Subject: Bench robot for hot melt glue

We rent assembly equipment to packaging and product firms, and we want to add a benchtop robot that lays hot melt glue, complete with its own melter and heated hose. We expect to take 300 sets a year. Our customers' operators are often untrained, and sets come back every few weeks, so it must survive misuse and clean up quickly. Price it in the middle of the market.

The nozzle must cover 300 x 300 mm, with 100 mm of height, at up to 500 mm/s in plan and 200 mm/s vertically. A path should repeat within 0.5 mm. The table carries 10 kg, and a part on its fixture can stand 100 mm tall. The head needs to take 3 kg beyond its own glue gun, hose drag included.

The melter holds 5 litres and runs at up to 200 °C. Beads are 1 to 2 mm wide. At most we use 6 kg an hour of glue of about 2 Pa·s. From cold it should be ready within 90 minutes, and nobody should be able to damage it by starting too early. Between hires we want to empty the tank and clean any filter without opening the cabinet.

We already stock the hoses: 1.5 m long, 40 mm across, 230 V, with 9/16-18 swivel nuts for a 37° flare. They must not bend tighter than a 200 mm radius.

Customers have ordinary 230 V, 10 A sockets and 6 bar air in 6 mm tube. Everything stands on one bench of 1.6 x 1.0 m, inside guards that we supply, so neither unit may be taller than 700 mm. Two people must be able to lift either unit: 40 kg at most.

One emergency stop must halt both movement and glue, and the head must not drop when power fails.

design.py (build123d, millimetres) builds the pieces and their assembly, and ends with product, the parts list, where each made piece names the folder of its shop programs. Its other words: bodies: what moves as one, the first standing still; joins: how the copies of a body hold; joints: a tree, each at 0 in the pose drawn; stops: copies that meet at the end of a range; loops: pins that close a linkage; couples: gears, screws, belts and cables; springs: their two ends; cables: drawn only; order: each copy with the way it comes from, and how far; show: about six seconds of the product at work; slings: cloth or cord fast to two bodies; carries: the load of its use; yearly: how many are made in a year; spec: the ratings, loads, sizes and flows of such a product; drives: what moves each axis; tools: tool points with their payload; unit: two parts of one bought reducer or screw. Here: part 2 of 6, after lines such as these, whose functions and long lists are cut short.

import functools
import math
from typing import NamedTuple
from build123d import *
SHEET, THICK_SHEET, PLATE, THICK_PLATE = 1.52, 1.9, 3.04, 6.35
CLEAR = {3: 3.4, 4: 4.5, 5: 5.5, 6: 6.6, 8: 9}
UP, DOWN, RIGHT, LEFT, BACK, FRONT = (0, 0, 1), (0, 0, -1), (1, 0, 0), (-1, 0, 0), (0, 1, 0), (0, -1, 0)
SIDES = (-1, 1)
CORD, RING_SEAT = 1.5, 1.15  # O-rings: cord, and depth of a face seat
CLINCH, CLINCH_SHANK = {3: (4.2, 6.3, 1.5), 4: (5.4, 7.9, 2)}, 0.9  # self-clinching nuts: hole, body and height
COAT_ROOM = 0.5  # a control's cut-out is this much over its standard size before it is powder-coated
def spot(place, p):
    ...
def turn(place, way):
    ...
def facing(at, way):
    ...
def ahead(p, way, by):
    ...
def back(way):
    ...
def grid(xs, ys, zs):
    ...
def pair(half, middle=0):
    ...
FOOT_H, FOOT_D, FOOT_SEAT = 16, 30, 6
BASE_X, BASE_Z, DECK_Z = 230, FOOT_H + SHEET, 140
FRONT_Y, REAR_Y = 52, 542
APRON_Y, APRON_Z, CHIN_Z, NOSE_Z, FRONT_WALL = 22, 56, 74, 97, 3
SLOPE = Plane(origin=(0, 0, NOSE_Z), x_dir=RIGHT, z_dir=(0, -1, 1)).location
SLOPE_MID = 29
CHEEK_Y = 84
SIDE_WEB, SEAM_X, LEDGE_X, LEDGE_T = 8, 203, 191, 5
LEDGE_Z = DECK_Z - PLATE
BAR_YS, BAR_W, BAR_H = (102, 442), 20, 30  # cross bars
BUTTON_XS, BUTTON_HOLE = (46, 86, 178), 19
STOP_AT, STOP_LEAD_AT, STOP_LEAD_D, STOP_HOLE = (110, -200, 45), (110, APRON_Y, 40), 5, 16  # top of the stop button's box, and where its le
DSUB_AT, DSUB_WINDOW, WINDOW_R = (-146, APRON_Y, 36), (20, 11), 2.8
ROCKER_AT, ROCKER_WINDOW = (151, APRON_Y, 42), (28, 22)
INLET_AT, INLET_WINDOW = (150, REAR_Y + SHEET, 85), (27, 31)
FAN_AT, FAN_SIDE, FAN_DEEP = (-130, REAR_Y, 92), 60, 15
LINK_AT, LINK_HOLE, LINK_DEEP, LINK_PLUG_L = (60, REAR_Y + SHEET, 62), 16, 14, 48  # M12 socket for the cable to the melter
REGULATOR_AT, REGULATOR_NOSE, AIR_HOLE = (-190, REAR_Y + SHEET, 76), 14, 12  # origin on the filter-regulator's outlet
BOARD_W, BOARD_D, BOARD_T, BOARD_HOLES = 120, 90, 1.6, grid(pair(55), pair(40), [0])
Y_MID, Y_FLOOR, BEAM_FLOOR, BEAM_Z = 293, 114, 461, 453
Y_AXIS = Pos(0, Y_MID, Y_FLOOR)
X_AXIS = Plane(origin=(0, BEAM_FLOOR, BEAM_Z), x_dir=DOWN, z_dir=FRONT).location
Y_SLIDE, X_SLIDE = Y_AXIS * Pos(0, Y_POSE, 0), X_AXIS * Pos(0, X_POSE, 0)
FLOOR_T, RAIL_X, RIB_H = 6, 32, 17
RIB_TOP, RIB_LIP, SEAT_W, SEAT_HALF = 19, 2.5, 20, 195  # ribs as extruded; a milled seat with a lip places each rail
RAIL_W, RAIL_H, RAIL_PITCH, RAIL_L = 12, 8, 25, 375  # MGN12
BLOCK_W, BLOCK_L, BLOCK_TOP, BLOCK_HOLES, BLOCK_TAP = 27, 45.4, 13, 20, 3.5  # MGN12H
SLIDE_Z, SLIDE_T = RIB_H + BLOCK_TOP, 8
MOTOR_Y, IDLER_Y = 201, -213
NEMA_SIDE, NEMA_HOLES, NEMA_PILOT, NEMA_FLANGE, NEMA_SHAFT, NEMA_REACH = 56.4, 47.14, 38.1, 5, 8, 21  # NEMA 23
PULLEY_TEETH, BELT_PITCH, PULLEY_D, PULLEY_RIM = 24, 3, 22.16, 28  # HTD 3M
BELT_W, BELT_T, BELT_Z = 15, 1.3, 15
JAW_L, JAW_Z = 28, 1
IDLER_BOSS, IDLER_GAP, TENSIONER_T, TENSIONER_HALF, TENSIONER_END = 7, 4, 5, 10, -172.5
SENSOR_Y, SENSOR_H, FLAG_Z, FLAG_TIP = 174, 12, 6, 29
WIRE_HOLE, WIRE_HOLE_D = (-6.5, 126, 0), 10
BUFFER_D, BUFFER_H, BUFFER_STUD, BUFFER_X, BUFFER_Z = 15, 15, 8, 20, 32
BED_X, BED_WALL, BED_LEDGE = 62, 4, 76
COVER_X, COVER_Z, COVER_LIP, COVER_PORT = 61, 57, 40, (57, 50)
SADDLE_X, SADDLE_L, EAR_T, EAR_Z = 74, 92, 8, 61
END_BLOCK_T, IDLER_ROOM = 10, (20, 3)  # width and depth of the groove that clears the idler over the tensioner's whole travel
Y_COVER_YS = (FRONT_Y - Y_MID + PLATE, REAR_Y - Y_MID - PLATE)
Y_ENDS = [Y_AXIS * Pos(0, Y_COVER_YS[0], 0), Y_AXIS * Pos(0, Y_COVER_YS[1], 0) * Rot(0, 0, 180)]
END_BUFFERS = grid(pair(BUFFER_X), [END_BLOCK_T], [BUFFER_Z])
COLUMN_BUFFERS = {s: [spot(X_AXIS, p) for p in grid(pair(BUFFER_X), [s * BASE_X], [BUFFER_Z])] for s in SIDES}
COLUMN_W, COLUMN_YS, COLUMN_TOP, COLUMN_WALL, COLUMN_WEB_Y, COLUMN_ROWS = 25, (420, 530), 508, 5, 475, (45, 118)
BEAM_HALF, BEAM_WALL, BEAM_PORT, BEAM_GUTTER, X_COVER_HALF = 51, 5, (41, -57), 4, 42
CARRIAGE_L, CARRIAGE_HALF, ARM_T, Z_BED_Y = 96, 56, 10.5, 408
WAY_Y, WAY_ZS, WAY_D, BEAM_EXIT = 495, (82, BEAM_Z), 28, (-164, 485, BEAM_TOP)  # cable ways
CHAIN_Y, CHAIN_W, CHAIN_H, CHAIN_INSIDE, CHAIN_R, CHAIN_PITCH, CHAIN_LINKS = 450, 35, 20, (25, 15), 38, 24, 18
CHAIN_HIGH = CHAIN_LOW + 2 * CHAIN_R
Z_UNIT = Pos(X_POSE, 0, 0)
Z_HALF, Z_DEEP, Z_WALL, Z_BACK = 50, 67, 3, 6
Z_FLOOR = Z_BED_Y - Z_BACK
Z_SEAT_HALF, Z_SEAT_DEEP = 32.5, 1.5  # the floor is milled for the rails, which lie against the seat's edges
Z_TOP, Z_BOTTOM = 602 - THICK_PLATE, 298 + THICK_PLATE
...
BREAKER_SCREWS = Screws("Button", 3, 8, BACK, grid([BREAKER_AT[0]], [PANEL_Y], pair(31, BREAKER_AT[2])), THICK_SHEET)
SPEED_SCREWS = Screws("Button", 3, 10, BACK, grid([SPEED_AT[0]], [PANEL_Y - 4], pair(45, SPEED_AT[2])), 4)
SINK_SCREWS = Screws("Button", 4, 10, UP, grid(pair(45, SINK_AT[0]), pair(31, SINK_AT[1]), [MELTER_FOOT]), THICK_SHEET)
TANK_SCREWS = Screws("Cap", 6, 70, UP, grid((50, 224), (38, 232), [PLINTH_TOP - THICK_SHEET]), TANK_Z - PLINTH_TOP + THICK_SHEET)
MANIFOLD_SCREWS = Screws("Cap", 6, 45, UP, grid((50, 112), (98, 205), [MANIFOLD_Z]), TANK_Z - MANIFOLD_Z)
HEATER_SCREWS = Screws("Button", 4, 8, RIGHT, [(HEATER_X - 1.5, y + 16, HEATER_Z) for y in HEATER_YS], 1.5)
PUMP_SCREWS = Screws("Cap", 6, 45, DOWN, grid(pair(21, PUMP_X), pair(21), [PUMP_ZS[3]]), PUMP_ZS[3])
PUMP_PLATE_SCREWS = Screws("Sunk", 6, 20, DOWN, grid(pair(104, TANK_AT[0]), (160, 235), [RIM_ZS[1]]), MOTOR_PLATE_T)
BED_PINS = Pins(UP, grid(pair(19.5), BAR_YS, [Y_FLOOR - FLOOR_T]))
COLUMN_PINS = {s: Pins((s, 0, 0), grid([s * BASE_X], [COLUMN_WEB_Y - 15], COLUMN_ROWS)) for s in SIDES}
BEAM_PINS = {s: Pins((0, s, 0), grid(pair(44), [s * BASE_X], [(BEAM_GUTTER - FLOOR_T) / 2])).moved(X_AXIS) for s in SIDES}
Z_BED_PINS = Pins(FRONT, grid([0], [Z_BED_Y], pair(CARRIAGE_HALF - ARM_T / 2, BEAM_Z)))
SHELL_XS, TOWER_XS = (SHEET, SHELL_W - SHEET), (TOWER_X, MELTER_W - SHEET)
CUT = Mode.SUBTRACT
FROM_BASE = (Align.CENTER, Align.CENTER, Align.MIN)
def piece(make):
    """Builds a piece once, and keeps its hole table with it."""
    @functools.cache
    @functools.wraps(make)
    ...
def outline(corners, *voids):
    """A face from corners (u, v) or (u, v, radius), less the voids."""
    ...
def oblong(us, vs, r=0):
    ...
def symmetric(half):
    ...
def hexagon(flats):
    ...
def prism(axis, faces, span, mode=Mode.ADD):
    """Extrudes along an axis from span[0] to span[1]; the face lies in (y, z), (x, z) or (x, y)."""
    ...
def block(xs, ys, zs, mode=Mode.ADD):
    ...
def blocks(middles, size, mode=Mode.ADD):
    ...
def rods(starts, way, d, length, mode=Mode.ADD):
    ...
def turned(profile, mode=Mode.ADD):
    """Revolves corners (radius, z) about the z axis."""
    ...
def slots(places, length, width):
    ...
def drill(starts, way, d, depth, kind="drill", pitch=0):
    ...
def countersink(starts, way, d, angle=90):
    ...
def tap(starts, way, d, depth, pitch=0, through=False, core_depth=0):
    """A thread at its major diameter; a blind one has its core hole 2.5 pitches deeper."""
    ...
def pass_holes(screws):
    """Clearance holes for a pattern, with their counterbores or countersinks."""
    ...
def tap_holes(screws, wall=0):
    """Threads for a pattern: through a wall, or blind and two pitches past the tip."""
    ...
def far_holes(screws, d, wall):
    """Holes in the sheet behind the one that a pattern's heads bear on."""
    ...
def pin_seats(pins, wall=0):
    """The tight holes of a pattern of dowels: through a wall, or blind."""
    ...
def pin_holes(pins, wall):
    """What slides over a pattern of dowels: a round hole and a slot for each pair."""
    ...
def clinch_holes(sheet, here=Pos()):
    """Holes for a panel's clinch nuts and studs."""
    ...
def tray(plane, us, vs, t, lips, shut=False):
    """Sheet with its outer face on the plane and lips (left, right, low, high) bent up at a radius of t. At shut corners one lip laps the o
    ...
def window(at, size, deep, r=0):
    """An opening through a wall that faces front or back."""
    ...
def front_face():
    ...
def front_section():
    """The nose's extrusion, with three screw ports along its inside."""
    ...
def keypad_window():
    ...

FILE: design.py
@piece
def make_front_panel():
    with BuildPart() as part:
        prism("x", front_section(), pair(BASE_X))
        extrude(SLOPE * keypad_window(), FRONT_WALL, dir=turn(SLOPE, DOWN), mode=CUT)
        drill([spot(SLOPE, (x, SLOPE_MID, 0)) for x in BUTTON_XS], turn(SLOPE, DOWN), BUTTON_HOLE + COAT_ROOM, FRONT_WALL)
        drill([STOP_LEAD_AT], BACK, STOP_HOLE + COAT_ROOM, FRONT_WALL)
        window(DSUB_AT, DSUB_WINDOW, FRONT_WALL, WINDOW_R)
        window(ROCKER_AT, ROCKER_WINDOW, FRONT_WALL, WINDOW_R)
        tap_holes(KEYPAD_SCREWS)
        tap_holes(DSUB_SCREWS, FRONT_WALL)
        for side in SIDES:
            tap_holes(CHEEK_SCREWS[side].only(lambda x, y, z: y < FRONT_Y))
        clinch_holes("Front panel-1")
    return part.part


@piece
def make_cheek():
    with BuildPart() as part:
        prism("x", front_face() + [(CHEEK_Y, DECK_Z, 2), (CHEEK_Y, BASE_Z, 2)], (0, THICK_SHEET))
        pass_holes(CHEEK_SCREWS[1].moved(Pos(-BASE_X, 0, 0)))
    return part.part


def side_section(side):
    web, under = BASE_X - SIDE_WEB, LEDGE_Z - LEDGE_T
    corners = [(LEDGE_X, BASE_Z), (BASE_X, BASE_Z, 1), (BASE_X, DECK_Z, 1), (SEAM_X, DECK_Z), (SEAM_X, LEDGE_Z), (LEDGE_X, LEDGE_Z), (LEDGE_X, under), (web, under, 2), (web, BASE_Z + SIDE_WEB, 2), (LEDGE_X, BASE_Z + SIDE_WEB)]
    return outline([(side * p[0], *p[1:]) for p in corners])


@piece
def make_side_member(side):
    mine = lambda x, y, z: x * side > LEDGE_X
    with BuildPart() as part:
        prism("y", side_section(side), (FRONT_Y, REAR_Y))
        pass_holes(BAR_SCREWS[side])
        tap_holes(CHEEK_SCREWS[side].only(lambda x, y, z: y > FRONT_Y), SIDE_WEB)
        tap_holes(COLUMN_SCREWS[side], SIDE_WEB)
        pin_seats(COLUMN_PINS[side], SIDE_WEB)
        tap_holes(DECK_SCREWS.only(mine), LEDGE_T)
        tap_holes(BOTTOM_SCREWS.only(mine), SIDE_WEB)
        tap_holes(FOOT_SCREWS.only(mine), SIDE_WEB)
        tap_holes(REAR_SCREWS.only(mine))
        if side < 0:
            drill([(-BASE_X, WAY_Y, WAY_ZS[0])], RIGHT, WAY_D, SIDE_WEB)
        else:
            tap_holes(EARTH_SCREW.moved(FRAME_EARTH), SIDE_WEB)
    return part.part


@piece
def make_cross_bar():
    here, first = Pos(0, -BAR_YS[0], -BAR_Z), lambda x, y, z: y == BAR_YS[0]
    with BuildPart() as part:
        Box(2 * (BASE_X - SIDE_WEB), BAR_W, BAR_H)
        for screws in (*BAR_SCREWS.values(), BED_SCREWS):
            tap_holes(screws.only(first).moved(here))
        pin_seats(BED_PINS.only(first).moved(here))
    return part.part


DECK_AT = ((BED_X + SEAM_X) / 2, (FRONT_Y + REAR_Y) / 2, LEDGE_Z)


@piece
def make_deck_cover():
    with BuildPart() as part:
        prism("z", oblong(pair((SEAM_X - BED_X) / 2 - 0.5), pair((REAR_Y - FRONT_Y) / 2 - 0.3), 1), (0, PLATE))
        pass_holes(DECK_SCREWS.only(lambda x, y, z: x > 0).moved(Pos(*back(DECK_AT))))
    return part.part


@piece
def make_bottom_panel():  # carries the electrics
    with BuildPart() as part:
        prism("z", oblong(pair(BASE_X), (APRON_Y + 2, REAR_Y), 2), (FOOT_H, BASE_Z))
        prism("z", slots([(x, 66 + 9 * k) for x in (-120, -40, 40, 120) for k in range(3)], 60, 4), (FOOT_H, BASE_Z), CUT)
        for screws in (BOTTOM_SCREWS, FOOT_SCREWS, SUPPLY_SCREWS):
            pass_holes(screws)
        clinch_holes("Bottom panel-1")
        drill([(x, y, FOOT_H) for x, y, _ in BOARD_SCREWS.seats], UP, CLINCH[3][0], SHEET)
    return part.part


@piece
def make_rear_panel():
    span = (REAR_Y, REAR_Y + SHEET)
    with BuildPart() as part:
        prism("y", oblong(pair(BASE_X), (FOOT_H, DECK_Z), 2), span)
        prism("y", slots([(FAN_AT[0], FAN_AT[2] + 7 * k) for k in range(-3, 4)], 38, 4), span, CUT)
        window(INLET_AT, INLET_WINDOW, SHEET, 1)
        drill([LINK_AT], FRONT, LINK_HOLE + 0.3, SHEET)
        drill([REGULATOR_AT], FRONT, AIR_HOLE, SHEET)
        for screws in (REAR_SCREWS, FAN_SCREWS, REGULATOR_SCREWS):
            pass_holes(screws)
        far_holes(INLET_SCREWS.moved(INLET), CLEAR[3], SHEET)
        clinch_holes("Rear panel-1")
    return part.part


# ---------------------------------------------------------------- belt axes
RAIL_EDGES = pair(RAIL_W / 2, RAIL_X)


def rib(gutter=0):
    return [(RAIL_EDGES[0], 0), (RAIL_EDGES[0], RIB_TOP), (RAIL_EDGES[1] + RIB_LIP, RIB_TOP), (RAIL_EDGES[1] + RIB_LIP, gutter)]


def rail_seat(side):
    return outline(oblong(sorted(side * (RAIL_EDGES[1] - k) for k in (0, SEAT_W)), pair(SEAT_HALF), 6))


def belt_axis_holes():
    """What the bed and the beam share: rail seats, motor, tensioner, home switch and its lead"""
    for side in SIDES:
        prism("z", rail_seat(side), (RIB_H, RIB_TOP), CUT)
    tap_holes(RAIL_SCREWS)
    drill([(0, MOTOR_Y, 0)], DOWN, NEMA_PILOT + 0.1, FLOOR_T, "flat")
    drill([WIRE_HOLE], DOWN, WIRE_HOLE_D, FLOOR_T)
    for screws in (MOTOR_SCREWS, TENSIONER_SCREWS, SENSOR_SCREWS.moved(SENSOR)):
        tap_holes(screws, FLOOR_T)


def bed_section():
    deck, ledge, wall = DECK_Z - Y_FLOOR, LEDGE_Z - Y_FLOOR, BED_X - BED_WALL
    return outline(symmetric(rib() + [(wall, 0, 1), (wall, deck), (BED_X, deck), (BED_X, ledge), (BED_LEDGE, ledge), (BED_LEDGE, ledge - LEDGE_T), (BED_X, ledge - LEDGE_T, 1), (BED_X, -FLOOR_T, 1)]))


@piece
def make_y_bed():
    here = Y_AXIS.inverse()
    with BuildPart() as part:
        prism("y", bed_section(), (FRONT_Y - Y_MID, REAR_Y - Y_MID))
        belt_axis_holes()
        pass_holes(BED_SCREWS.moved(here))
        pin_holes(BED_PINS.moved(here), FLOOR_T)
        tap_holes(DECK_SCREWS.only(lambda x, y, z: abs(x) < BED_LEDGE).moved(here), LEDGE_T)
        for end in Y_ENDS:
            tap_holes(END_BLOCK_SCREWS.moved(here * end))
    return part.part


def y_cover_section():
    return outline(symmetric([(COVER_X - 8, COVER_Z - 3, 1), (COVER_X - 8, 46, 1), (COVER_X - 3, 46), (COVER_X - 3, COVER_LIP), (COVER_X, COVER_LIP), (COVER_X, COVER_Z, 1)]))


@piece
def make_y_cover():
    with BuildPart() as part:
        prism("y", y_cover_section(), Y_COVER_YS)
        for end in Y_ENDS:
            tap_holes(COVER_SCREWS.moved(Y_AXIS.inverse() * end))
    return part.part


def idler_groove():
    """It runs out above and below the end block."""
    half = IDLER_ROOM[0] / 2
    return outline(oblong(pair(half), (RIB_TOP - half, COVER_LIP + half), 7))


@piece
def make_end_block():
    with BuildPart() as part:
        block(pair(56), (0, END_BLOCK_T), (RIB_TOP, COVER_LIP - 1))
        prism("y", idler_groove(), (END_BLOCK_T - IDLER_ROOM[1], END_BLOCK_T), CUT)
        pass_holes(END_BLOCK_SCREWS)
        tap_holes(END_PLATE_SCREWS, END_BLOCK_T)
        tap(END_BUFFERS, FRONT, 4, END_BLOCK_T, through=True)
    return part.part


@piece
def make_end_plate():
    with BuildPart() as part:
        prism("y", oblong(pair(COVER_X), (DECK_Z - Y_FLOOR + 0.3, COVER_Z), 1), (-PLATE, 0))
        pass_holes(END_PLATE_SCREWS)
        pass_holes(COVER_SCREWS)
    return part.part


def slide_section(half, ear, top):
    return outline(symmetric([(half, SLIDE_Z), (half, top), (half - ear, top), (half - ear, SLIDE_Z + SLIDE_T)]))


@piece
def make_saddle():
    with BuildPart() as part:
        prism("y", slide_section(SADDLE_X, EAR_T, EAR_Z), pair(SADDLE_L / 2))
        pass_holes(BLOCK_SCREWS)
        pass_holes(JAW_SCREWS)
        tap(grid(pair(SADDLE_X - EAR_T / 2), pair(30), [EAR_Z]), DOWN, 4, 10)  # for the user's fixture plate
    return part.part


@piece
def make_carriage():
    with BuildPart() as part:
        prism("y", slide_section(CARRIAGE_HALF, ARM_T, BEAM_FLOOR - Z_BED_Y), pair(CARRIAGE_L / 2))
        pass_holes(BLOCK_SCREWS)
        pass_holes(JAW_SCREWS)
        tap_holes(Z_BED_SCREWS.moved(X_SLIDE.inverse() * Z_UNIT))
        pin_seats(Z_BED_PINS.moved(X_SLIDE.inverse() * Z_UNIT))
    return part.part


JAW_GROOVES, JAW_GROOVE = [BELT_PITCH * k for k in range(-4, 5)], (1.9, 1.3)  # HTD 3M: teeth 1.2 high


@piece
def make_belt_jaw():  # it has a groove for each of the nine teeth under the plate
    face = PULLEY_D / 2
    with BuildPart() as part:
        block((SHEET / 2, face), pair(JAW_L / 2), (JAW_Z, SLIDE_Z))
        blocks(grid([face], JAW_GROOVES, [(JAW_Z + SLIDE_Z) / 2]), (2 * JAW_GROOVE[1], JAW_GROOVE[0], SLIDE_Z - JAW_Z), CUT)
        tap_holes(JAW_SCREWS)
        tap_holes(BELT_SCREWS, face - SHEET / 2)
        tap_holes(FLAG_SCREWS)
    return part.part


@piece
def make_belt_plate():
    with BuildPart() as part:
        prism("x", oblong(pair(JAW_L / 2), pair(14, BELT_Z), 1.5), (PULLEY_D / 2 + BELT_T, PULLEY_D / 2 + BELT_T + PLATE))
        pass_holes(BELT_SCREWS)
    return part.part


@piece
def make_home_flag():
    with BuildPart() as part:
        prism("x", [(-10, FLAG_Z + 4, 1), (12, FLAG_Z + 4), (16, FLAG_Z), (FLAG_TIP, FLAG_Z, 1), (FLAG_TIP, 20, 1), (-10, 20, 1)], pair(SHEET / 2))
        pass_holes(FLAG_SCREWS)
    return part.part


def tensioner_outline():
    return outline(oblong(pair(TENSIONER_HALF), (IDLER_Y - TENSIONER_HALF, TENSIONER_END), 2))


def tensioner_slots():
    return slots([Location((x, y), 90) for x, y, _ in TENSIONER_SCREWS.seats], 10, CLEAR[4])


@piece
def make_tensioner():  # slides on its slots to tighten the belt
    with BuildPart() as part:
        prism("z", tensioner_outline(), (0, TENSIONER_T))
        rods([(0, IDLER_Y, TENSIONER_T)], UP, IDLER_SPACER[0], IDLER_BOSS - TENSIONER_T)
        prism("z", tensioner_slots(), (0, TENSIONER_T), CUT)
        tap_holes(IDLER_SCREW, IDLER_BOSS)
    return part.part


@piece
def make_spacer(outer, bore, length):
    with BuildPart() as part:
        turned([(bore / 2, 0), (outer / 2 - 0.3, 0), (outer / 2, 0.3), (outer / 2, length - 0.3), (outer / 2 - 0.3, length), (bore / 2, length)])
    return part.part


IDLER_SPACER, SCREW_SPACER, MOTOR_SPACER, TANK_POST = (8, 5.2, IDLER_GAP), (12, 8.1, LOCK_NUT_Z - BEARING_ZS[1]), (15, CLEAR[8], SPACER_H), (12, CLEAR[6], TANK_Z - PLINTH_TOP)


# ---------------------------------------------------------------- bridge
def column_section(side):
    xs, inside = (side * BASE_X, side * (BASE_X + COLUMN_W)), (side * (BASE_X + COLUMN_WALL), side * (BASE_X + COLUMN_W - 3))
    return outline(oblong(xs, COLUMN_YS, 1), oblong(inside, (COLUMN_YS[0] + 6, COLUMN_WEB_Y - 3), 1), oblong(inside, (COLUMN_WEB_Y + 3, COLUMN_YS[1] - 6), 1))


@piece
def make_column(side):
    mine, outer = lambda x, y, z: x * side > 0, side * (BASE_X + COLUMN_W)
    with BuildPart() as part:
        prism("z", column_section(side), (BASE_Z + PLATE, COLUMN_TOP - PLATE))
        for screws in (COLUMN_SCREWS[side], BEAM_SCREWS[side]):
            drill([(outer, y, z) for _, y, z in screws.seats], screws.way, 11, 3)
            pass_holes(screws)
        for pins in (COLUMN_PINS[side], BEAM_PINS[side]):
            pin_holes(pins, COLUMN_WALL)
        tap(COLUMN_BUFFERS[side], (side, 0, 0), 4, COLUMN_WALL, through=True)
        tap_holes(X_COVER_SCREWS.only(mine), 6)
        drill(grid([side * (BASE_X + 10)], [COLUMN_YS[0]], pair(X_COVER_HALF, BEAM_Z)), BACK, 8, 6)
        for cap in COLUMN_CAPS[side + 1:side + 3]:
            tap_holes(CAP_SCREWS.moved(cap))
        if side < 0:
            drill(grid([-BASE_X], [WAY_Y], WAY_ZS), LEFT, WAY_D, COLUMN_WALL)
    return part.part


@piece
def make_column_cap():
    with BuildPart() as part:
        prism("z", oblong(pair(COLUMN_W / 2), [y - COLUMN_WEB_Y for y in COLUMN_YS], 1), (0, PLATE))
        pass_holes(CAP_SCREWS)
    return part.part


def beam_section():
    inner, rear, lip, (x, z) = BEAM_HALF - BEAM_WALL, BEAM_FLOOR - COLUMN_YS[1], SLIDE_Z - 1, BEAM_PORT
    return outline(symmetric(rib(BEAM_GUTTER) + [(inner, BEAM_GUTTER, 1), (inner, lip), (BEAM_HALF, lip, 1), (BEAM_HALF, rear, 1), (x - 2, rear), (x - 2, z - 7), (x - 5.5, z - 4), (x - 5.5, z + 6, 2), (inner, z + 6, 1), (inner, -FLOOR_T, 2)]))


@piece
def make_beam():
    here = X_AXIS.inverse()
    with BuildPart() as part:
        prism("y", beam_section(), pair(BASE_X))
        belt_axis_holes()
        for screws in (*BEAM_SCREWS.values(), BEAM_COVER_SCREWS):
            tap_holes(screws.moved(here))
        tap_holes(CHAIN_SCREWS.moved(here), BEAM_WALL)
        for pins in BEAM_PINS.values():
            pin_seats(pins.moved(here))
        drill([spot(here, BEAM_EXIT)], turn(here, DOWN), WAY_D, BEAM_WALL)
    return part.part


@piece
def make_x_cover():
    with BuildPart() as part:
        prism("y", oblong(pair(BASE_X + COLUMN_W - 1), pair(X_COVER_HALF, BEAM_Z), 1), (COLUMN_YS[0] - PLATE, COLUMN_YS[0]))
        pass_holes(X_COVER_SCREWS)
    return part.part


@piece
def make_beam_cover():
    with BuildPart() as part:
        prism("y", oblong(pair(BASE_X - 0.5), pair(BEAM_HALF - 1, BEAM_Z), 2), (COLUMN_YS[1], COLUMN_YS[1] + SHEET))
        pass_holes(BEAM_COVER_SCREWS)
    return part.part


# ---------------------------------------------------------------- Z unit
def z_section():
    return outline(symmetric([(Z_HALF, Z_BED_Y, 1), (Z_HALF, Z_BED_Y - Z_DEEP), (Z_HALF - Z_WALL, Z_BED_Y - Z_DEEP), (Z_HALF - Z_WALL, Z_FLOOR - Z_SEAT_DEEP, 1)]))


@piece
def make_z_bed():
    with BuildPart() as part:
        prism("z", z_section(), (Z_BOTTOM, Z_TOP))
        block(pair(Z_SEAT_HALF), (Z_FLOOR - Z_SEAT_DEEP, Z_FLOOR), (Z_BOTTOM, Z_TOP), CUT)
        pin_holes(Z_BED_PINS, Z_BACK)
        for screws in (Z_BED_SCREWS, BEARING_SCREWS, MOTOR_PLATE_SCREWS):
            pass_holes(screws)
        tap_holes(Z_RAIL_SCREWS, Z_BACK)
        tap_holes(SENSOR_SCREWS.moved(Z_SENSOR), Z_BACK)
        tap_holes(TOP_CAP_SCREWS.only(lambda x, y, z: y < Z_BED_Y))
        tap_holes(BOTTOM_CAP_SCREWS)
        drill(Z_WAYS, FRONT, WIRE_HOLE_D, Z_BACK)
        tap_holes(TUBE_CLIP_SCREW.moved(Pos(*TUBE_CLIP_AT)), Z_WALL)
    return part.part


def chain_notch():
    return outline(oblong(pair(CHAIN_INSIDE[0] / 2, CHAIN_Y), (CHAIN_HIGH - 7, Z_TOP + 5), 3.5))

@piece
def make_z_box():
    """Square tube 80 x 80 x 6, less its front wall."""
    with BuildPart() as part:
        block(pair(Z_BOX_HALF), (Z_BED_Y, Z_BED_Y + Z_DEEP), (Z_BOX_Z, Z_TOP))
        block(pair(Z_BOX_HALF - Z_BACK), (Z_BED_Y, Z_BED_Y + Z_DEEP - Z_BACK), (Z_BOX_Z, Z_TOP), CUT)
        prism("x", chain_notch(), (Z_BOX_HALF - Z_BACK, Z_BOX_HALF), CUT)
        tap_holes(CHAIN_END_SCREWS, Z_BACK)
        tap_holes(TOP_CAP_SCREWS.only(lambda x, y, z: y > Z_BED_Y))
        tap_holes(BOX_FLOOR_SCREWS)
        pass_holes(SOLENOID_SCREWS)
        drill([(Z_BOX_HALF, *ahead(SOLENOID_AT, SOLENOID_OUT, 1)[1:])], LEFT, AIR_HOLE, Z_BACK)  # air to the valve
    return part.part


Z_CAP_SIDE = [(Z_COVER_HALF, Z_COVER_Y), (Z_HALF, Z_BED_Y - Z_DEEP - 2), (Z_HALF, Z_BED_Y + 1, 2)]


@piece
def make_z_top_cap():
    with BuildPart() as part:
        prism("z", symmetric(Z_CAP_SIDE + [(Z_BOX_HALF, Z_BED_Y + 1), (Z_BOX_HALF, Z_BED_Y + Z_DEEP + 1, 2)]), (Z_TOP, Z_TOP + THICK_PLATE))
        pass_holes(TOP_CAP_SCREWS)
        tap_holes(Z_COVER_SCREWS.only(lambda x, y, z: z > Z_TOP))
    return part.part


@piece
def make_z_bottom_cap():
    with BuildPart() as part:
        prism("z", symmetric(Z_CAP_SIDE), (Z_BOTTOM - THICK_PLATE, Z_BOTTOM))
        pass_holes(BOTTOM_CAP_SCREWS)
        pass_holes(BRAKE_SCREWS.moved(BRAKE))
        tap(Z_LOW_BUFFERS, DOWN, 4, THICK_PLATE, through=True)
        tap_holes(Z_COVER_SCREWS.only(lambda x, y, z: z < Z_BOTTOM))
    return part.part


@piece
def make_z_box_floor():
    with BuildPart() as part:
        prism("z", oblong(pair(Z_BOX_HALF), (Z_BED_Y + 0.3, Z_BED_Y + Z_DEEP + 1), 2), (Z_BOX_Z - PLATE, Z_BOX_Z))
        pass_holes(BOX_FLOOR_SCREWS)
    return part.part


@piece
def make_z_cover():
    with BuildPart() as part:
        prism("y", oblong(pair(Z_COVER_HALF), (Z_BOTTOM - THICK_PLATE - 1, Z_TOP + THICK_PLATE + 1), 1), (Z_COVER_Y - PLATE, Z_COVER_Y))
        pass_holes(Z_COVER_SCREWS)
    return part.part


SLIDER_REAR, SLIDER_HALF, EAR_ROOT, EAR_WEB, EAR_STEP = Z_FLOOR - BLOCK_TOP, Z_HALF - Z_WALL - 1, SLIDER_Y - 8, 40.5, Z_COVER_Y + 3


def slider_section():
    return outline(symmetric([(EAR_WEB, SLIDER_Y), (EAR_WEB, EAR_STEP), (EAR_XS[0], EAR_STEP), (EAR_XS[0], EAR_YS[0]), (EAR_XS[1], EAR_YS[0]), (EAR_XS[1], EAR_YS[1]), (SLIDER_HALF, EAR_YS[1]), (SLIDER_HALF, SLIDER_REAR)]))


@piece
def make_z_slider():  # its ears reach round the cover
    with BuildPart() as part:
        prism("z", slider_section(), (SLIDER_ZS[0], EAR_TOP))
        block(pair(EAR_XS[1]), (EAR_ROOT, SLIDER_REAR), (SLIDER_ZS[1], EAR_TOP), CUT)
        drill([(0, SCREW_Y, SLIDER_ZS[0])], UP, NUT_D, SLIDER_ZS[1] - SLIDER_ZS[0], "ream")
        pass_holes(SLIDER_SCREWS)
        for screws in (NUT_SCREWS, Z_FLAG_SCREWS, Z_PLATE_SCREWS):
            tap_holes(screws)
    return part.part


@piece
def make_z_flag():
    x, z, top, r = Z_SENSOR.position.X - SHEET / 2, SLIDER_ZS[1], SLIDER_ZS[1] + 9, SHEET
    with BuildPart() as part:
        prism("y", [(35, z), (x, z, 2 * r), (x, top), (x + SHEET, top), (x + SHEET, z + SHEET, r), (35, z + SHEET)], (378, 388))
        block((x, x + SHEET), (388, Z_FLOOR - FLAG_Z), (z + 2 * r + 1, top))
        pass_holes(Z_FLAG_SCREWS)
    return part.part


@piece
def make_bearing_block():  # two 608 bearings stand a little proud, so that the retainer nips their outer rings
    low, high = BEARING_ZS[0], BEARING_ZS[1] - BEARING_NIP
    with BuildPart() as part:
        block(pair(28), (SCREW_Y - 18, Z_FLOOR), (low, high))
        block(pair(LEAD_NOTCH[0] / 2, LEAD_X), (Z_FLOOR - LEAD_NOTCH[1], Z_FLOOR), BEARING_ZS, CUT)
        drill([(0, SCREW_Y, high)], DOWN, 18, high - low)
        drill([(0, SCREW_Y, high)], DOWN, 22, high - BEARING_SEAT, "ream")
        countersink([(0, SCREW_Y, high)], DOWN, 22.8)
        tap_holes(BEARING_SCREWS)
        tap_holes(RETAINER_SCREWS.moved(Pos(0, 0, -BEARING_NIP)))
        tap(Z_TOP_BUFFERS, UP, 4, BUFFER_STUD + 1.5)
    return part.part


@piece
def make_retainer():
    with BuildPart() as part:
        prism("z", oblong(pair(17), pair(17, SCREW_Y), 3), (BEARING_ZS[1], BEARING_ZS[1] + PLATE))
        drill([(0, SCREW_Y, BEARING_ZS[1])], UP, 18, PLATE)
        pass_holes(RETAINER_SCREWS)
    return part.part


@piece
def make_z_motor_plate():
    with BuildPart() as part:
        block(pair(28.5), (SCREW_Y - 28.5, Z_FLOOR), Z_MOTOR_ZS)
        drill([(0, SCREW_Y, Z_MOTOR_ZS[1])], DOWN, NEMA_PILOT + 0.1, Z_MOTOR_ZS[1] - Z_MOTOR_ZS[0], "flat")
        tap_holes(Z_MOTOR_SCREWS, Z_MOTOR_ZS[1] - Z_MOTOR_ZS[0])
        tap_holes(MOTOR_PLATE_SCREWS)
    return part.part


def z_plate_outline():
    return outline(oblong(pair(Z_PLATE_HALF), Z_PLATE_ZS, 4))


@piece
def make_z_plate():
    with BuildPart() as part:
        prism("y", z_plate_outline(), (Z_PLATE_Y, EAR_YS[0]))
        chamfer(part.faces().filter_by(Plane.XZ).edges(), Z_PLATE_EDGE)
        pass_holes(Z_PLATE_SCREWS)
        tap_holes(POST_SCREWS.moved(POST), Z_PLATE_T)
        tap(grid((-36, -6), [Z_PLATE_Y], (425, 485)), BACK, 4, 6)  # for an added tool; blind, so that no screw reaches the Z cover
    return part.part


# ---------------------------------------------------------------- valve
def ring_seat(starts, way, bore):
    drill(starts, way, bore + 2 * CORD, RING_SEAT, "flat")


def post_foot_outline():
    return outline(oblong(pair(POST_FOOT[0] / 2), pair(POST_FOOT[1] / 2), 2))


@piece
def make_post_foot():
    high, thick = POST_BOSS
    with BuildPart() as part:
        prism("z", post_foot_outline(), (0, POST_FOOT[2]))
        block(pair(POST_FOOT[0] / 2), pair(high / 2), (0, thick))
        drill([(0, 0, thick)], DOWN, POST_D, thick, "ream")
        countersink([(0, 0, thick)], DOWN, POST_D + 1)
        pass_holes(POST_SCREWS)
    return part.part


POST_L = Z_PLATE_Y - VALVE_Y - HEATED_YS[0] + 2


def post_profile(stock=0):
    r, seat = (POST_D - POST_PLAY) / 2, (POST_D + POST_PRESS) / 2
    return [(0, 0), (seat - 0.5, 0), (seat + stock, 0.5 + stock), (seat + stock, POST_BOSS[1] - 0.5), (r + stock, POST_BOSS[1]), (r + stock, POST_L - 0.8 - stock), (r - 0.8, POST_L), (0, POST_L)]


@piece
def make_valve_post():
    with BuildPart() as part:
        turned(post_profile())
    return part.part


def clamp_outline():
    """The clamp and its spacer leave a corner free for the air tube."""
    (x0, x1), y0, (wide, y1) = HEATED_XS, HEATED_YS[0], CLAMP_NOTCH
    return [(x0, y0, 1), (x1, y0, 1), (x1, y1), (x1 - wide, y1, 3.5), (x1 - wide, CLAMP_REAR), (x0, CLAMP_REAR, 1)]


@piece
def make_valve_clamp():
    with BuildPart() as part:
        prism("z", clamp_outline(), (CLAMP_Z, CLAMP_TOP))
        drill([(-VALVE_X, HEATED_YS[0], POST_Z)], BACK, POST_D, CLAMP_REAR - HEATED_YS[0], "ream")
        pass_holes(CLAMP_SCREWS)
        tap([(-VALVE_X, FIX_Y, CLAMP_TOP)], DOWN, 5, CLAMP_TOP - POST_Z - 6, through=True)
        tap([(HEATED_XS[0], FIX_Y, POST_Z)], RIGHT, 5, -VALVE_X - HEATED_XS[0] - 6, through=True)
    return part.part


@piece
def make_thermal_spacer():  # rigid silicone-bonded mica plate, good for 500 C
    with BuildPart() as part:
        prism("z", clamp_outline(), (HEATED_ZS[1], CLAMP_Z))
        drill(CLAMP_SCREWS.seats, DOWN, CLEAR[4], CLAMP_SCREWS.grip)
    return part.part


def wiring_pocket():
    return outline(oblong(pair(9.5, HEATER_AT[0]), (26, 66), 3.5))


@piece
def make_heated_block():
    x0, x1 = HEATED_XS
    with BuildPart() as part:
        block(HEATED_XS, HEATED_YS, HEATED_ZS)
        prism("y", wiring_pocket(), (HEATED_YS[0], HEATER_AT[1]), CUT)
        drill([HEATER_AT], BACK, 10, 26, "ream")
        tap([PROBE_AT], BACK, 4, 12)
        tap([GUN_CUT_OUT_AT], BACK, 3, 6)
        tap([(x0, 14, HEATER_AT[2])], RIGHT, 3, HEATER_AT[0] - x0 - 4.5, through=True)
        tap([CONDUIT_AT], RIGHT, 12, 7, 1.5, core_depth=10)
        tap([(x0, 0, GLUE_Z)], RIGHT, 14, 13, 1.5, core_depth=16)  # glue inlet, screen chamber and passage
        drill([(x0, 0, GLUE_Z)], RIGHT, 9, 27, "flat")
        drill([(x0, 0, GLUE_Z)], RIGHT, 4, x1 - x0)
        tap([(AIR_X, AIR_Y, HEATED_ZS[1])], DOWN, 8, AIR_TAP, 1)  # air passage
        drill([(AIR_X, AIR_Y, HEATED_ZS[1])], DOWN, 4, HEATED_ZS[1] - AIR_Z + 2)
        drill([(x1, AIR_Y, AIR_Z)], LEFT, 2.5, x1 - AIR_X)
        for screws in (MODULE_SCREWS, CLAMP_SCREWS, BLOCK_COVER_SCREW, GUN_EARTH_SCREW.moved(GUN_EARTH)):
            tap_holes(screws)
    return part.part


@piece
def make_block_cover():  # a hot-surface sign is etched into its front, and is left undrawn
    with BuildPart() as part:
        prism("y", oblong(HEATED_XS, HEATED_ZS, 1), (HEATED_YS[0] - SHEET, HEATED_YS[0]))
        pass_holes(BLOCK_COVER_SCREW)
    return part.part


@piece
def make_module_body():
    top, side, core = [(0, 0, PILOT_TOP)], -MODULE_HALF, 9
    with BuildPart() as part:
        block(pair(MODULE_HALF), pair(MODULE_HALF), (0, MODULE_H))
        rods([(0, 0, MODULE_H)], UP, PISTON_D - PILOT_PLAY, PILOT_H)
        drill(top, DOWN, THROAT_D, PILOT_TOP)  # glue chamber, seal groove, bush's bore, weep hole and air passage
        drill(top, DOWN, CUP_D, PILOT_TOP - BUSH_ZS[0] + CUP_GROOVE, "ream")
        drill(top, DOWN, BUSH_D, PILOT_TOP - BUSH_ZS[0], "ream")
        tap(top, DOWN, 12, 7.5, 1, core_depth=core)
        countersink([(0, 0, PILOT_TOP - core)], DOWN, BUSH_MOUTH, 30)  # leads the bush's ring in at 15 degrees, ISO 3601-2
        countersink([(0, 0, BUSH_ZS[0])], DOWN, CUP_D + 0.7, 60)  # leads the cup's lip in
        drill([(side, 0, GLUE_Z)], RIGHT, 4, MODULE_HALF - 1.5)
        drill([(0, MODULE_HALF, sum(DRAIN_ZS) / 2)], FRONT, 2, MODULE_HALF - 4)
        drill([(side, AIR_Y, AIR_Z)], RIGHT, 2, MODULE_HALF + RISER_X + 0.5)
        drill([(RISER_X, AIR_Y, PILOT_TOP)], DOWN, 2, PILOT_TOP - AIR_Z + 0.5)
        ring_seat([(side, 0, GLUE_Z), (side, AIR_Y, AIR_Z)], RIGHT, 5)
        drill([(0, 0, 0)], UP, SEAT_PILOT, PILOT_H + 0.5, "ream")
        ring_seat([(0, 0, 0)], UP, 10)
        pass_holes(MODULE_SCREWS)
        tap_holes(CYLINDER_SCREWS)
        tap_holes(SEAT_SCREWS)
    return part.part


@piece
def make_cylinder():
    under = [(0, 0, MODULE_H)]
    with BuildPart() as part:
        block(pair(MODULE_HALF), pair(MODULE_HALF), (MODULE_H, CYLINDER_TOP))
        rods([(0, 0, CYLINDER_TOP)], UP, BOSS_D, BOSS_TOP - CYLINDER_TOP)
        tap([(0, 0, BOSS_TOP)], DOWN, 12, BOSS_TOP - BORE_TOP, 1, through=True)
        drill(under, UP, PISTON_D, BORE_TOP - MODULE_H, "ream")  # bore and vent
        ring_seat(under, UP, 21)
        countersink([(0, 0, MODULE_H + RING_SEAT)], UP, PISTON_D + 1)  # leads the piston's ring in
        drill([(0, MODULE_HALF, BORE_TOP - 1.3)], FRONT, 1.5, 6)
        pass_holes(CYLINDER_SCREWS)
    return part.part


def cone_z(r):
    """Height at which the 60 degree seat has this radius."""
    return CONE_Z + (r - 1.6) / math.tan(math.radians(30))


NEEDLE_STUD = [(1.1, PISTON_ZS[0]), (1.1, NEEDLE_THREAD_Z), (1.5, NEEDLE_THREAD_Z), (1.5, NEEDLE_TOP - 0.4), (1.1, NEEDLE_TOP), (0, NEEDLE_TOP)]  # M3, with a relief at the shoulder


@piece
def make_needle():
    with BuildPart() as part:
        turned([(0, cone_z(NEEDLE_TIP)), (NEEDLE_TIP, cone_z(NEEDLE_TIP)), (STEM_R, cone_z(STEM_R)), (STEM_R, PISTON_ZS[0]), *NEEDLE_STUD])
    return part.part


@piece
def make_piston():  # screwed down on the needle's shoulder with a pin spanner
    r, big, (low, high) = 1.5, PISTON_D / 2 - 0.1, PISTON_ZS
    with BuildPart() as part:
        turned([(r, low), (big - 0.4, low), (big, low + 0.4), (big, low + 2), (PISTON_GROOVE / 2, low + 2), (PISTON_GROOVE / 2, low + 4), (big, low + 4), (big, high - 0.4), (big - 0.4, high), (r, high)])
        drill(grid([0], pair(6.5), [high]), DOWN, 2, 3)
    return part.part


@piece
def make_stem_bush():  # clamped on the body's shoulder; guides the needle, drains between the seals and houses the upper one
    r, bore, root, (low, high) = BUSH_D / 2 - 0.02, NEEDLE_D / 2, 3.8, BUSH_ZS
    grooves = [p for a, b in (DRAIN_ZS, BUSH_RING_ZS) for p in ((r, a), (root, a), (root, b), (r, b))]
    with BuildPart() as part:
        turned([(bore, low), (r - 0.2, low), (r, low + 0.2), *grooves, (r, high), (CUP_D / 2 + 0.25, high), (CUP_D / 2, high - 0.25), (CUP_D / 2, high - CUP_GROOVE), (bore, high - CUP_GROOVE)])
        drill([(0, root, sum(DRAIN_ZS) / 2)], FRONT, 1.5, 3)
    return part.part


@piece
def make_seal_gland():  # turned down on the bush with a pin spanner
    low, start = BUSH_ZS[1], PILOT_TOP - 6
    with BuildPart() as part:
        turned([(2.2, low), (4.9, low), (4.9, start), (5.4, start), (6, start + 0.6), (6, PILOT_TOP), (2.2, PILOT_TOP)])
        drill(grid(pair(3.8), [0], [PILOT_TOP]), DOWN, 1.5, 2.5)
    return part.part


@piece
def make_spring_sleeve():
    low, seat, r, rim, neck = BOSS_TOP - 10, PISTON_ZS[1] + SPRING_FITTED, SLEEVE_D / 2, SLEEVE_COLLAR[0] / 2, SLEEVE_TOP - SLEEVE_COLLAR[1]
    with BuildPart() as part:
        turned([(4.5, SLEEVE_NOSE), (5.3, SLEEVE_NOSE), (5.3, low), (6, low + 0.7), (6, BOSS_TOP - 2), (5.3, BOSS_TOP - 2), (5.3, BOSS_TOP), (r, BOSS_TOP), (r, neck), (rim, neck), (rim, SLEEVE_TOP - 0.5), (rim - 0.5, SLEEVE_TOP), (2, SLEEVE_TOP), (2, seat), (4.5, seat)])
        blocks(grid(pair(SLEEVE_FLATS / 2 + 2), [0], [SLEEVE_TOP - SLEEVE_FLAT_L / 2]), (4, 14, SLEEVE_FLAT_L), CUT)  # flats for a spanner
    return part.part


@piece
def make_stroke_knob():
    with BuildPart() as part:
        turned([(2, KNOB_Z), (6.5, KNOB_Z), (6.5, KNOB_Z + 5), (10.5, KNOB_Z + 5, 1.5), (10.5, KNOB_Z + 12, 2.5), (6, KNOB_Z + 13), (0, KNOB_Z + 13), (0, KNOB_Z + 10), (1.65, KNOB_Z + 10), (1.65, KNOB_Z + 8.5), (2, KNOB_Z + 8.5)])
    return part.part


@piece
def make_valve_seat():
    pilot = (SEAT_PILOT - PILOT_PLAY) / 2
    with BuildPart() as part:
        block(pair(MODULE_HALF), pair(MODULE_HALF), (-SEAT_T, 0))
        turned([(0, -SEAT_T), (6.3, -SEAT_T), (6.3, -SEAT_T - 2), (7, -SEAT_T - 2), (7, SEAT_END + 0.6), (6.4, SEAT_END), (0, SEAT_END)])
        turned([(0, 0), (pilot, 0), (pilot, PILOT_H - 0.3), (pilot - 0.3, PILOT_H), (0, PILOT_H)])
        drill([(0, 0, PILOT_H)], DOWN, CHAMBER_D, PILOT_H - CONE_Z, "flat")  # chamber and seat
        drill([(0, 0, CONE_Z)], DOWN, 2, CONE_Z - SEAT_END)
        countersink([(0, 0, CONE_Z)], DOWN, 3.2, 60)
        pass_holes(SEAT_SCREWS)
    return part.part


@piece
def make_nozzle():
    flange, bore = SEAT_END - 3, NOZZLE_TIP + 4
    with BuildPart() as part:
        turned([(1, SEAT_END), (6, SEAT_END), (6, flange), (4, flange), (4, NOZZLE_TIP + 8), (1.5, NOZZLE_TIP), (0.4, NOZZLE_TIP), (0.4, bore - 0.35), (1, bore)])
    return part.part


@piece
def make_nozzle_nut():
    low, high, seat = SEAT_END - 6, SEAT_END + 9, SEAT_END - 3
    with BuildPart() as part:
        prism("z", hexagon(19), (low, high))
        turned([(4.1, low), (9.3, low), (11.3, low + 2), (11.3, high - 2), (9.3, high), (7, high), (7, SEAT_END - 1), (6.5, SEAT_END - 1), (6.5, seat), (4.1, seat)], Mode.INTERSECT)
    return part.part


@piece
def make_air_tube():
    end = [(2, -AIR_STUD), (3.4, -AIR_STUD), (4, 0.6 - AIR_STUD), (4, -2), (3.3, -2), (3.3, 0), (5, 0)]
    with BuildPart() as part:
        turned(end + [(r, AIR_TUBE_L - z) for r, z in end[::-1]])
    return part.part


@piece
def make_hose_nipple():
    """M14 x 1.5 into the block; 9/16-18 UNF with a 37 degree flare to the hose."""
    r, bore = HOSE_THREAD / 2, HOSE_BORE / 2
    with BuildPart() as part:
        prism("z", hexagon(NIPPLE_HEX), (-12, 23))
        turned([(bore, -12), (6, -12), (7, -11), (7, -3), (5.9, -3), (5.9, 0), (11.3, 0), (11.3, 6), (9.3, 8), (6, 8), (6, 11), (r, 11), (r, 19), (6.1, 20), (6.1 - 3 * math.tan(math.radians(37)), 23), (bore, 23)], Mode.INTERSECT)
    return part.part


# At 200 C the closing spring gives 81 N shut and 100 N open, against 16 N of seal drag, 42 N of glue on the stem at the most, and 150 N of air at 5 bar.
# On the return valve's seat the same spring sets 26 bar, and 34 with the pressure screw at the end of its thread.
SPRINGS = {"Closing spring": (1.5, 8.6, SPRING_FITTED), "Knob spring": (0.8, 9, KNOB_Z - SLEEVE_TOP)}  # wire, outside, fitted length


@piece
def make_spring(wire, outer, length):
    with BuildPart() as part:
        turned(oblong((outer / 2 - wire, outer / 2), (0, length)))
    return part.part


@piece
def make_motion_board():
    with BuildPart() as part:
        prism("z", oblong(pair(BOARD_W / 2), pair(BOARD_D / 2)), (0, BOARD_T))
        drill(BOARD_HOLES, UP, 3.2, BOARD_T)
    return part.part


# ---------------------------------------------------------------- melter cabinet
def looking_down(z):
    """A plane for a tray that hangs from its top face; u runs along y, v along x."""
    return Plane(origin=(0, 0, z), x_dir=BACK, z_dir=DOWN)


PLINTH_XS, PLINTH_YS = (-PLINTH_OVER, MELTER_W + PLINTH_OVER), (-PLINTH_OVER, MELTER_D + PLINTH_OVER)


@piece
def make_plinth():
    with BuildPart() as part:
        tray(Plane(origin=(0, 0, PLINTH_TOP), x_dir=LEFT, z_dir=DOWN), [-x for x in PLINTH_XS[::-1]], PLINTH_YS, THICK_SHEET, [PLINTH_TOP - MELTER_FOOT] * 4, True)
        window(BREAKER_AT, BREAKER_WINDOW, THICK_SHEET)
        window(SPEED_AT, SPEED_WINDOW, THICK_SHEET)
        window(MELTER_INLET_AT, INLET_WINDOW, THICK_SHEET, 1)
        prism("y", slots([(x, 50 + 10 * k) for x in (235, 300) for k in range(6)], 50, 4), pair(THICK_SHEET, PLINTH_YS[1]), CUT)  # vents behind the relays
        drill([TWIN_AT], BACK, TWIN_HOLE + 0.3, THICK_SHEET)
        drill([SOCKET_AT], RIGHT, SOCKET_HOLE + 0.3, THICK_SHEET)
        for x, y, d in PLINTH_WAYS:
            drill([(x, y, PLINTH_TOP)], DOWN, d, THICK_SHEET)
        for screws in (*PAN_SCREWS.values(), WALL_SCREWS, BREAKER_SCREWS, TANK_SCREWS):
            pass_holes(screws)
        drill(FUSE_ATS, FRONT, FUSE_HOLE + 0.3, THICK_SHEET)
        drill([MELTER_LINK_AT], FRONT, LINK_HOLE + 0.3, THICK_SHEET)
        for screws in (SPEED_SCREWS, INLET_SCREWS.moved(MELTER_INLET)):
            far_holes(screws, CLEAR[3], THICK_SHEET)
        clinch_holes("Plinth-1")
    return part.part


@piece
def make_pan():
    xs, ys = (PLINTH_XS[0] + THICK_SHEET, PLINTH_XS[1] - THICK_SHEET), (0.3, MELTER_D - 0.3)
    with BuildPart() as part:
        tray(Plane.XY.offset(MELTER_FOOT), xs, ys, THICK_SHEET, [18] * 4)
        prism("z", slots([(x, SINK_AT[1] + 10 * k) for x in pair(27, SINK_AT[0]) for k in range(-2, 3)], 44, 4), (MELTER_FOOT, PAN_Z), CUT)
        pass_holes(SINK_SCREWS)
        clinch_holes("Pan-1")
    return part.part


def wall(xs, rear):
    """A front or rear wall with a return on every side."""
    plane = Plane(origin=(0, MELTER_D, 0), x_dir=RIGHT, z_dir=FRONT) if rear else Plane(origin=(0, 0, 0), x_dir=LEFT, z_dir=BACK)
    tray(plane, xs if rear else [-x for x in xs[::-1]], (PLINTH_TOP, WALL_TOP), SHEET, [LIP] * 4)


@piece
def make_shell_wall(rear):
    with BuildPart() as part:
        wall(SHELL_XS, rear)
        clinch_holes("Rear wall-1" if rear else "Front wall-1")
    return part.part


@piece
def make_tower_wall(rear):
    with BuildPart() as part:
        wall(TOWER_XS, rear)
        clinch_holes("Tower rear-1" if rear else "Tower front-1")
        for at in [] if rear else CONTROLLER_ATS:
            window(at, (CONTROLLER_WINDOW + COAT_ROOM,) * 2, SHEET)
    return part.part


PANEL_YS, PANEL_ZS = (1, MELTER_D - 1), (PLINTH_TOP, WALL_TOP - 2)
SERVICE_HOLES = grid([0], (RETURN_Y, DELIVERY[1]), [PORT_Z])


@piece
def make_service_panel():  # the outlet comes through it; filter and pressure screw lie behind blanking plugs
    with BuildPart() as part:
        prism("x", oblong(PANEL_YS, PANEL_ZS, 1), (0, SHEET))
        prism("x", oblong(pair(OUTLET_HALF + OUTLET_ROOM, OUTLET_AT[1]), (MANIFOLD_Z - OUTLET_ROOM, TANK_Z + OUTLET_ROOM), OUTLET_ROOM), (0, SHEET), CUT)
        drill(SERVICE_HOLES, RIGHT, SERVICE_HOLE, SHEET)
        pass_holes(SERVICE_SCREWS)
        pass_holes(TOP_SCREWS)
        clinch_holes("Service panel-1")
    return part.part


@piece
def make_partition():  # keeps the tank's heat from the controllers, and props the top beside the hinge
    with BuildPart() as part:
        prism("x", oblong(PANEL_YS, (PLINTH_TOP, WALL_TOP), 1), (SHELL_W - SHEET, SHELL_W))
        pass_holes(PARTITION_SCREWS)
    return part.part


def louvre(y, z, x, mode):
    """A hood that is open below, and falls to its other three sides."""
    low, half, h = z - LOUVRE_W / 2, LOUVRE_L / 2, LOUVRE_H
    corners = [Vector(x, y + s * half, low + k * LOUVRE_W) for s, k in ((-1, 0), (1, 0), (1, 1), (-1, 1))] + [Vector(x + h, y + s * (half - h), low) for s in SIDES]
    faces = [Face(Wire.make_polygon([corners[k] for k in ring])) for ring in ((0, 1, 2, 3), (0, 4, 5, 1), (4, 3, 2, 5), (0, 3, 4), (1, 5, 2))]
    add(Solid(Shell(faces)).fix(), mode=mode)


@piece
def make_louvre_panel():
    with BuildPart() as part:
        prism("x", oblong(PANEL_YS, PANEL_ZS), (MELTER_W - SHEET, MELTER_W))
        for y, z in LOUVRE_ATS:
            louvre(y, z, MELTER_W, Mode.ADD)
            louvre(y, z, MELTER_W - SHEET, CUT)
        pass_holes(LOUVRE_SCREWS)
        pass_holes(TOWER_CAP_SCREWS)
    return part.part


TOP_YS = (-SHEET - 0.3, MELTER_D + SHEET)


@piece
def make_shell_top():
    span = (WALL_TOP, MELTER_TOP)
    with BuildPart() as part:
        tray(looking_down(MELTER_TOP), TOP_YS, (-SHEET, TOP_SEAM - 0.2), SHEET, (LIP, LIP, LIP, 0), True)
        prism("z", oblong((50, 224), (32, 132), 6), span, CUT)  # filling opening
        prism("z", oblong(pair(53, MOTOR_AT[0]), (HOOD_YS[0] + 2, HOOD_YS[1] - 2), 2), span, CUT)  # for the gearmotor
        pass_holes(TOP_SCREWS)
        pass_holes(HINGE_SCREWS)
        pass_holes(TOP_REAR_SCREWS.only(lambda x, y, z: x < TOP_SEAM))
        clinch_holes("Shell top-1")
    return part.part

@piece
def make_tower_cap():
    with BuildPart() as part:
        tray(looking_down(MELTER_TOP), TOP_YS, (TOP_SEAM + 0.2, MELTER_W + SHEET), SHEET, (LIP, LIP, 0, LIP), True)
        pass_holes(TOWER_CAP_SCREWS)
        pass_holes(TOP_REAR_SCREWS.only(lambda x, y, z: x > TOP_SEAM))
    return part.part


@piece
def make_lid():
    with BuildPart() as part:
        tray(Plane(origin=(0, 0, LID_ZS[1]), x_dir=LEFT, z_dir=DOWN), [-x for x in LID_XS[::-1]], LID_YS, SHEET, [LID_ZS[1] - LID_ZS[0]] * 4, True)
        pass_holes(STAR_SCREW)
        clinch_holes("Lid-1")
    return part.part


@piece
def make_lid_liner():  # holds the lid's blanket over the filling opening; only its two short lips touch the lid
    deep = LID_ZS[1] - SHEET - LINER_Z
    with BuildPart() as part:
        tray(Plane.XY.offset(LINER_Z), LINER_XS, LINER_YS, LINER_T, (deep, deep, deep - 2, deep - 2), True)
        drill(LINER_ATS, UP, CLEAR[4], LINER_T)
    return part.part


@piece
def make_lid_strap():  # lies folded under the shut lid, and is taut before the open lid meets the top
    (x, y), (low, high), t, r = STRAP_AT, STRAP_ZS, STRAP_T, 13
    fixed, lifted = [Vector(x - HINGE_AT[0], 0, z - HINGE_AT[2]) for z in (low + t / 2, high - t / 2)]
    taut = (lifted.rotate(Axis.Y, LID_OPEN) - fixed).length
    end, fold = x - STRAP_W / 2, x + r + (taut - math.pi * (r - t / 2) - (high - low - 2 * r)) / 2
    with BuildPart() as part:
        prism("y", [(end, low), (fold, low, r), (fold, high, r), (end, high), (end, high - t), (fold - t, high - t, r - t), (fold - t, low + t, r - t), (end, low + t)], pair(STRAP_W / 2, y))
        rods([(x, y, low)], UP, CLEAR[4], high - low, CUT)
    return part.part


def vents(middles):
    return slots([(u, SLOT_Z + SLOT_PITCH * k) for u in middles for k in range(SLOT_ROWS)], SLOT_L, SLOT_H)


@piece
def make_hood():
    (x0, x1), z, t = HOOD_XS, MELTER_TOP, SHEET
    outside = [(x0 - HOOD_FOOT, z + t), (x0, z + t, t), (x0, HOOD_TOP, HOOD_R), (x1, HOOD_TOP, HOOD_R), (x1, z + t, t), (x1 + HOOD_FOOT, z + t)]
    inside = [(x1 + HOOD_FOOT, z), (x1 - t, z, 2 * t), (x1 - t, HOOD_TOP - t, HOOD_R - t), (x0 + t, HOOD_TOP - t, HOOD_R - t), (x0 + t, z, 2 * t), (x0 - HOOD_FOOT, z)]
    with BuildPart() as part:
        prism("y", outside + inside, HOOD_YS)
        prism("x", vents(pair(21, HOOD_MID)), HOOD_XS, CUT)
        for screws in (HOOD_SCREWS, *HOOD_END_SCREWS.values()):
            pass_holes(screws)
    return part.part


HOOD_ENDS = [Pos(MOTOR_AT[0], y, 0) * Rot(0, 0, a) for y, a in zip(HOOD_YS, (0, 180))]


@piece
def make_hood_end():
    half, top, low = (HOOD_XS[1] - HOOD_XS[0]) / 2 - SHEET, HOOD_TOP - SHEET - 0.3, MELTER_TOP + 0.5
    shoulder, flat, wide = top - HOOD_R - 3, half - 2 * SHEET, half - 0.3
    with BuildPart() as part:
        tray(Plane(origin=(0, 0, 0), x_dir=LEFT, z_dir=BACK), pair(half), (low, shoulder), SHEET, (LIP, LIP, 0, 0))
        prism("y", symmetric([(flat, shoulder), (flat, shoulder + 2), (wide, shoulder + 2), (wide, top, HOOD_R - SHEET)]), (0, SHEET))
        prism("y", vents(pair(SLOT_SPREAD)), (0, SHEET), CUT)
        clinch_holes("Hood end-1", HOOD_ENDS[0].inverse())
    return part.part


# ---------------------------------------------------------------- tank, manifold and pump
def tank_outline(z, grown=0, r=10):
    """The tank's outside at a height; it widens upward by its draft."""
    more = (z - TANK_Z) * math.tan(math.radians(TANK_DRAFT)) + grown
    return Pos(0, 0, z) * outline(oblong(pair(TANK_SIZE[0] / 2 + more, TANK_AT[0]), pair(TANK_SIZE[1] / 2 + more, TANK_AT[1]), r + more))


def drafted(us, vs, zs, r, draft, mode=Mode.ADD):
    """A pad that narrows from zs[0] to zs[1]."""
    less = abs(zs[1] - zs[0]) * math.tan(math.radians(draft))
    loft([Pos(0, 0, z) * outline(oblong((us[0] + k, us[1] - k), (vs[0] + k, vs[1] - k), r - k)) for z, k in zip(zs, (0, less))], mode=mode)


def tank_room(top, stock=0):
    """The inside of the tank, round its melting fins and the pump's pad."""
    with BuildPart() as room:
        loft([tank_outline(z, -TANK_WALL, 14) for z in (TANK_FLOOR, top)])
        fillet(room.edges().group_by(Axis.Z)[0], 4)
        for k in range(-2, 3):
            drafted(pair(3.5, TANK_AT[0] + 30 * k), (52, 112), (TANK_FLOOR, TANK_FLOOR + 40), 3.4, 2, CUT)
        drafted(pair(PAD_W / 2, DELIVERY[0]), pair(PAD_W / 2, PUMP_AT[1]), (TANK_FLOOR, PAD_Z + stock), 10, 3, CUT)
        fillet([edge for wire in room.faces().sort_by(Axis.Z)[0].inner_wires() for edge in wire.edges()], CAST_R)
    return room.part


def tank_body(stock=0):
    """The outside as cast, with machining stock on its base and rim."""
    with BuildPart() as body:
        loft([tank_outline(z) for z in (TANK_Z - stock, RIM_ZS[0])])
        more = stock * math.tan(math.radians(TANK_DRAFT))
        drafted(pair(RIM_SIZE[0] / 2 + more, TANK_AT[0]), pair(RIM_SIZE[1] / 2 + more, TANK_AT[1]), (RIM_ZS[1] + stock, RIM_ZS[0]), 20 + more, TANK_DRAFT)
        fillet(body.faces().filter_by(Plane.XY).sort_by(Axis.Z)[1].inner_wires()[0].edges(), CAST_R)
    return body.part


@piece
def make_tank():
    body, room, face = tank_body(), tank_room(RIM_ZS[1]), lambda ys: grid([HEATER_X], ys, [HEATER_Z])
    with BuildPart() as part:
        add(body)
        add(room, mode=CUT)
        block((0, SHELL_W), (STEP_Y, MELTER_D), (STEP_Z, RIM_ZS[1]), CUT)
        block((0, HEATER_X), (0, MELTER_D), (TANK_Z, HEATER_FACE_Z), CUT)
        drill(face(HEATER_YS), RIGHT, HEATER_D, HEATER_L + 2)
        with Locations(*[facing((x + HEATER_L + 2, y, z), RIGHT) for x, y, z in face(HEATER_YS)]):
            Cone(HEATER_D / 2, 0, 0.3 * HEATER_D, align=FROM_BASE, mode=CUT)  # the drill's point
        tap(face([TANK_PROBE_Y]), RIGHT, 6, 14)
        tap(face(CUT_OUT_YS), RIGHT, 4, 8)
        drill([(*DELIVERY, TANK_Z)], UP, 8, PAD_Z - TANK_Z)
        drill([(RETURN_X, RETURN_Y, TANK_Z)], UP, 5, TANK_FLOOR - TANK_Z)
        drill(FIXTURE_HOLES, UP, CLEAR[6], RIM_ZS[1] - RIM_ZS[0])
        for screws in (HEATER_SCREWS, EARTH_SCREW.moved(TANK_EARTH), TANK_SCREWS, MANIFOLD_SCREWS, PUMP_SCREWS.moved(Pos(*PUMP_AT)), PUMP_PLATE_SCREWS):
            tap_holes(screws)
    return part.part


def manifold_outline():
    """Only the outlet's boss reaches the service panel."""
    (x0, x1), (y0, y1), (low, high) = MANIFOLD_XS, MANIFOLD_YS, pair(OUTLET_HALF, OUTLET_AT[1])
    return outline([(x0, y0), (x1, y0), (x1, y1), (x0, y1), (x0, high, 8.5), (OUTLET_AT[0], high), (OUTLET_AT[0], low), (x0, low, 8.5)])


PASSAGE_MOUTHS = [((PASSAGE_X, MANIFOLD_YS[0], PORT_Z), BACK), ((RELIEF_X, MANIFOLD_YS[1], PORT_Z), FRONT)]
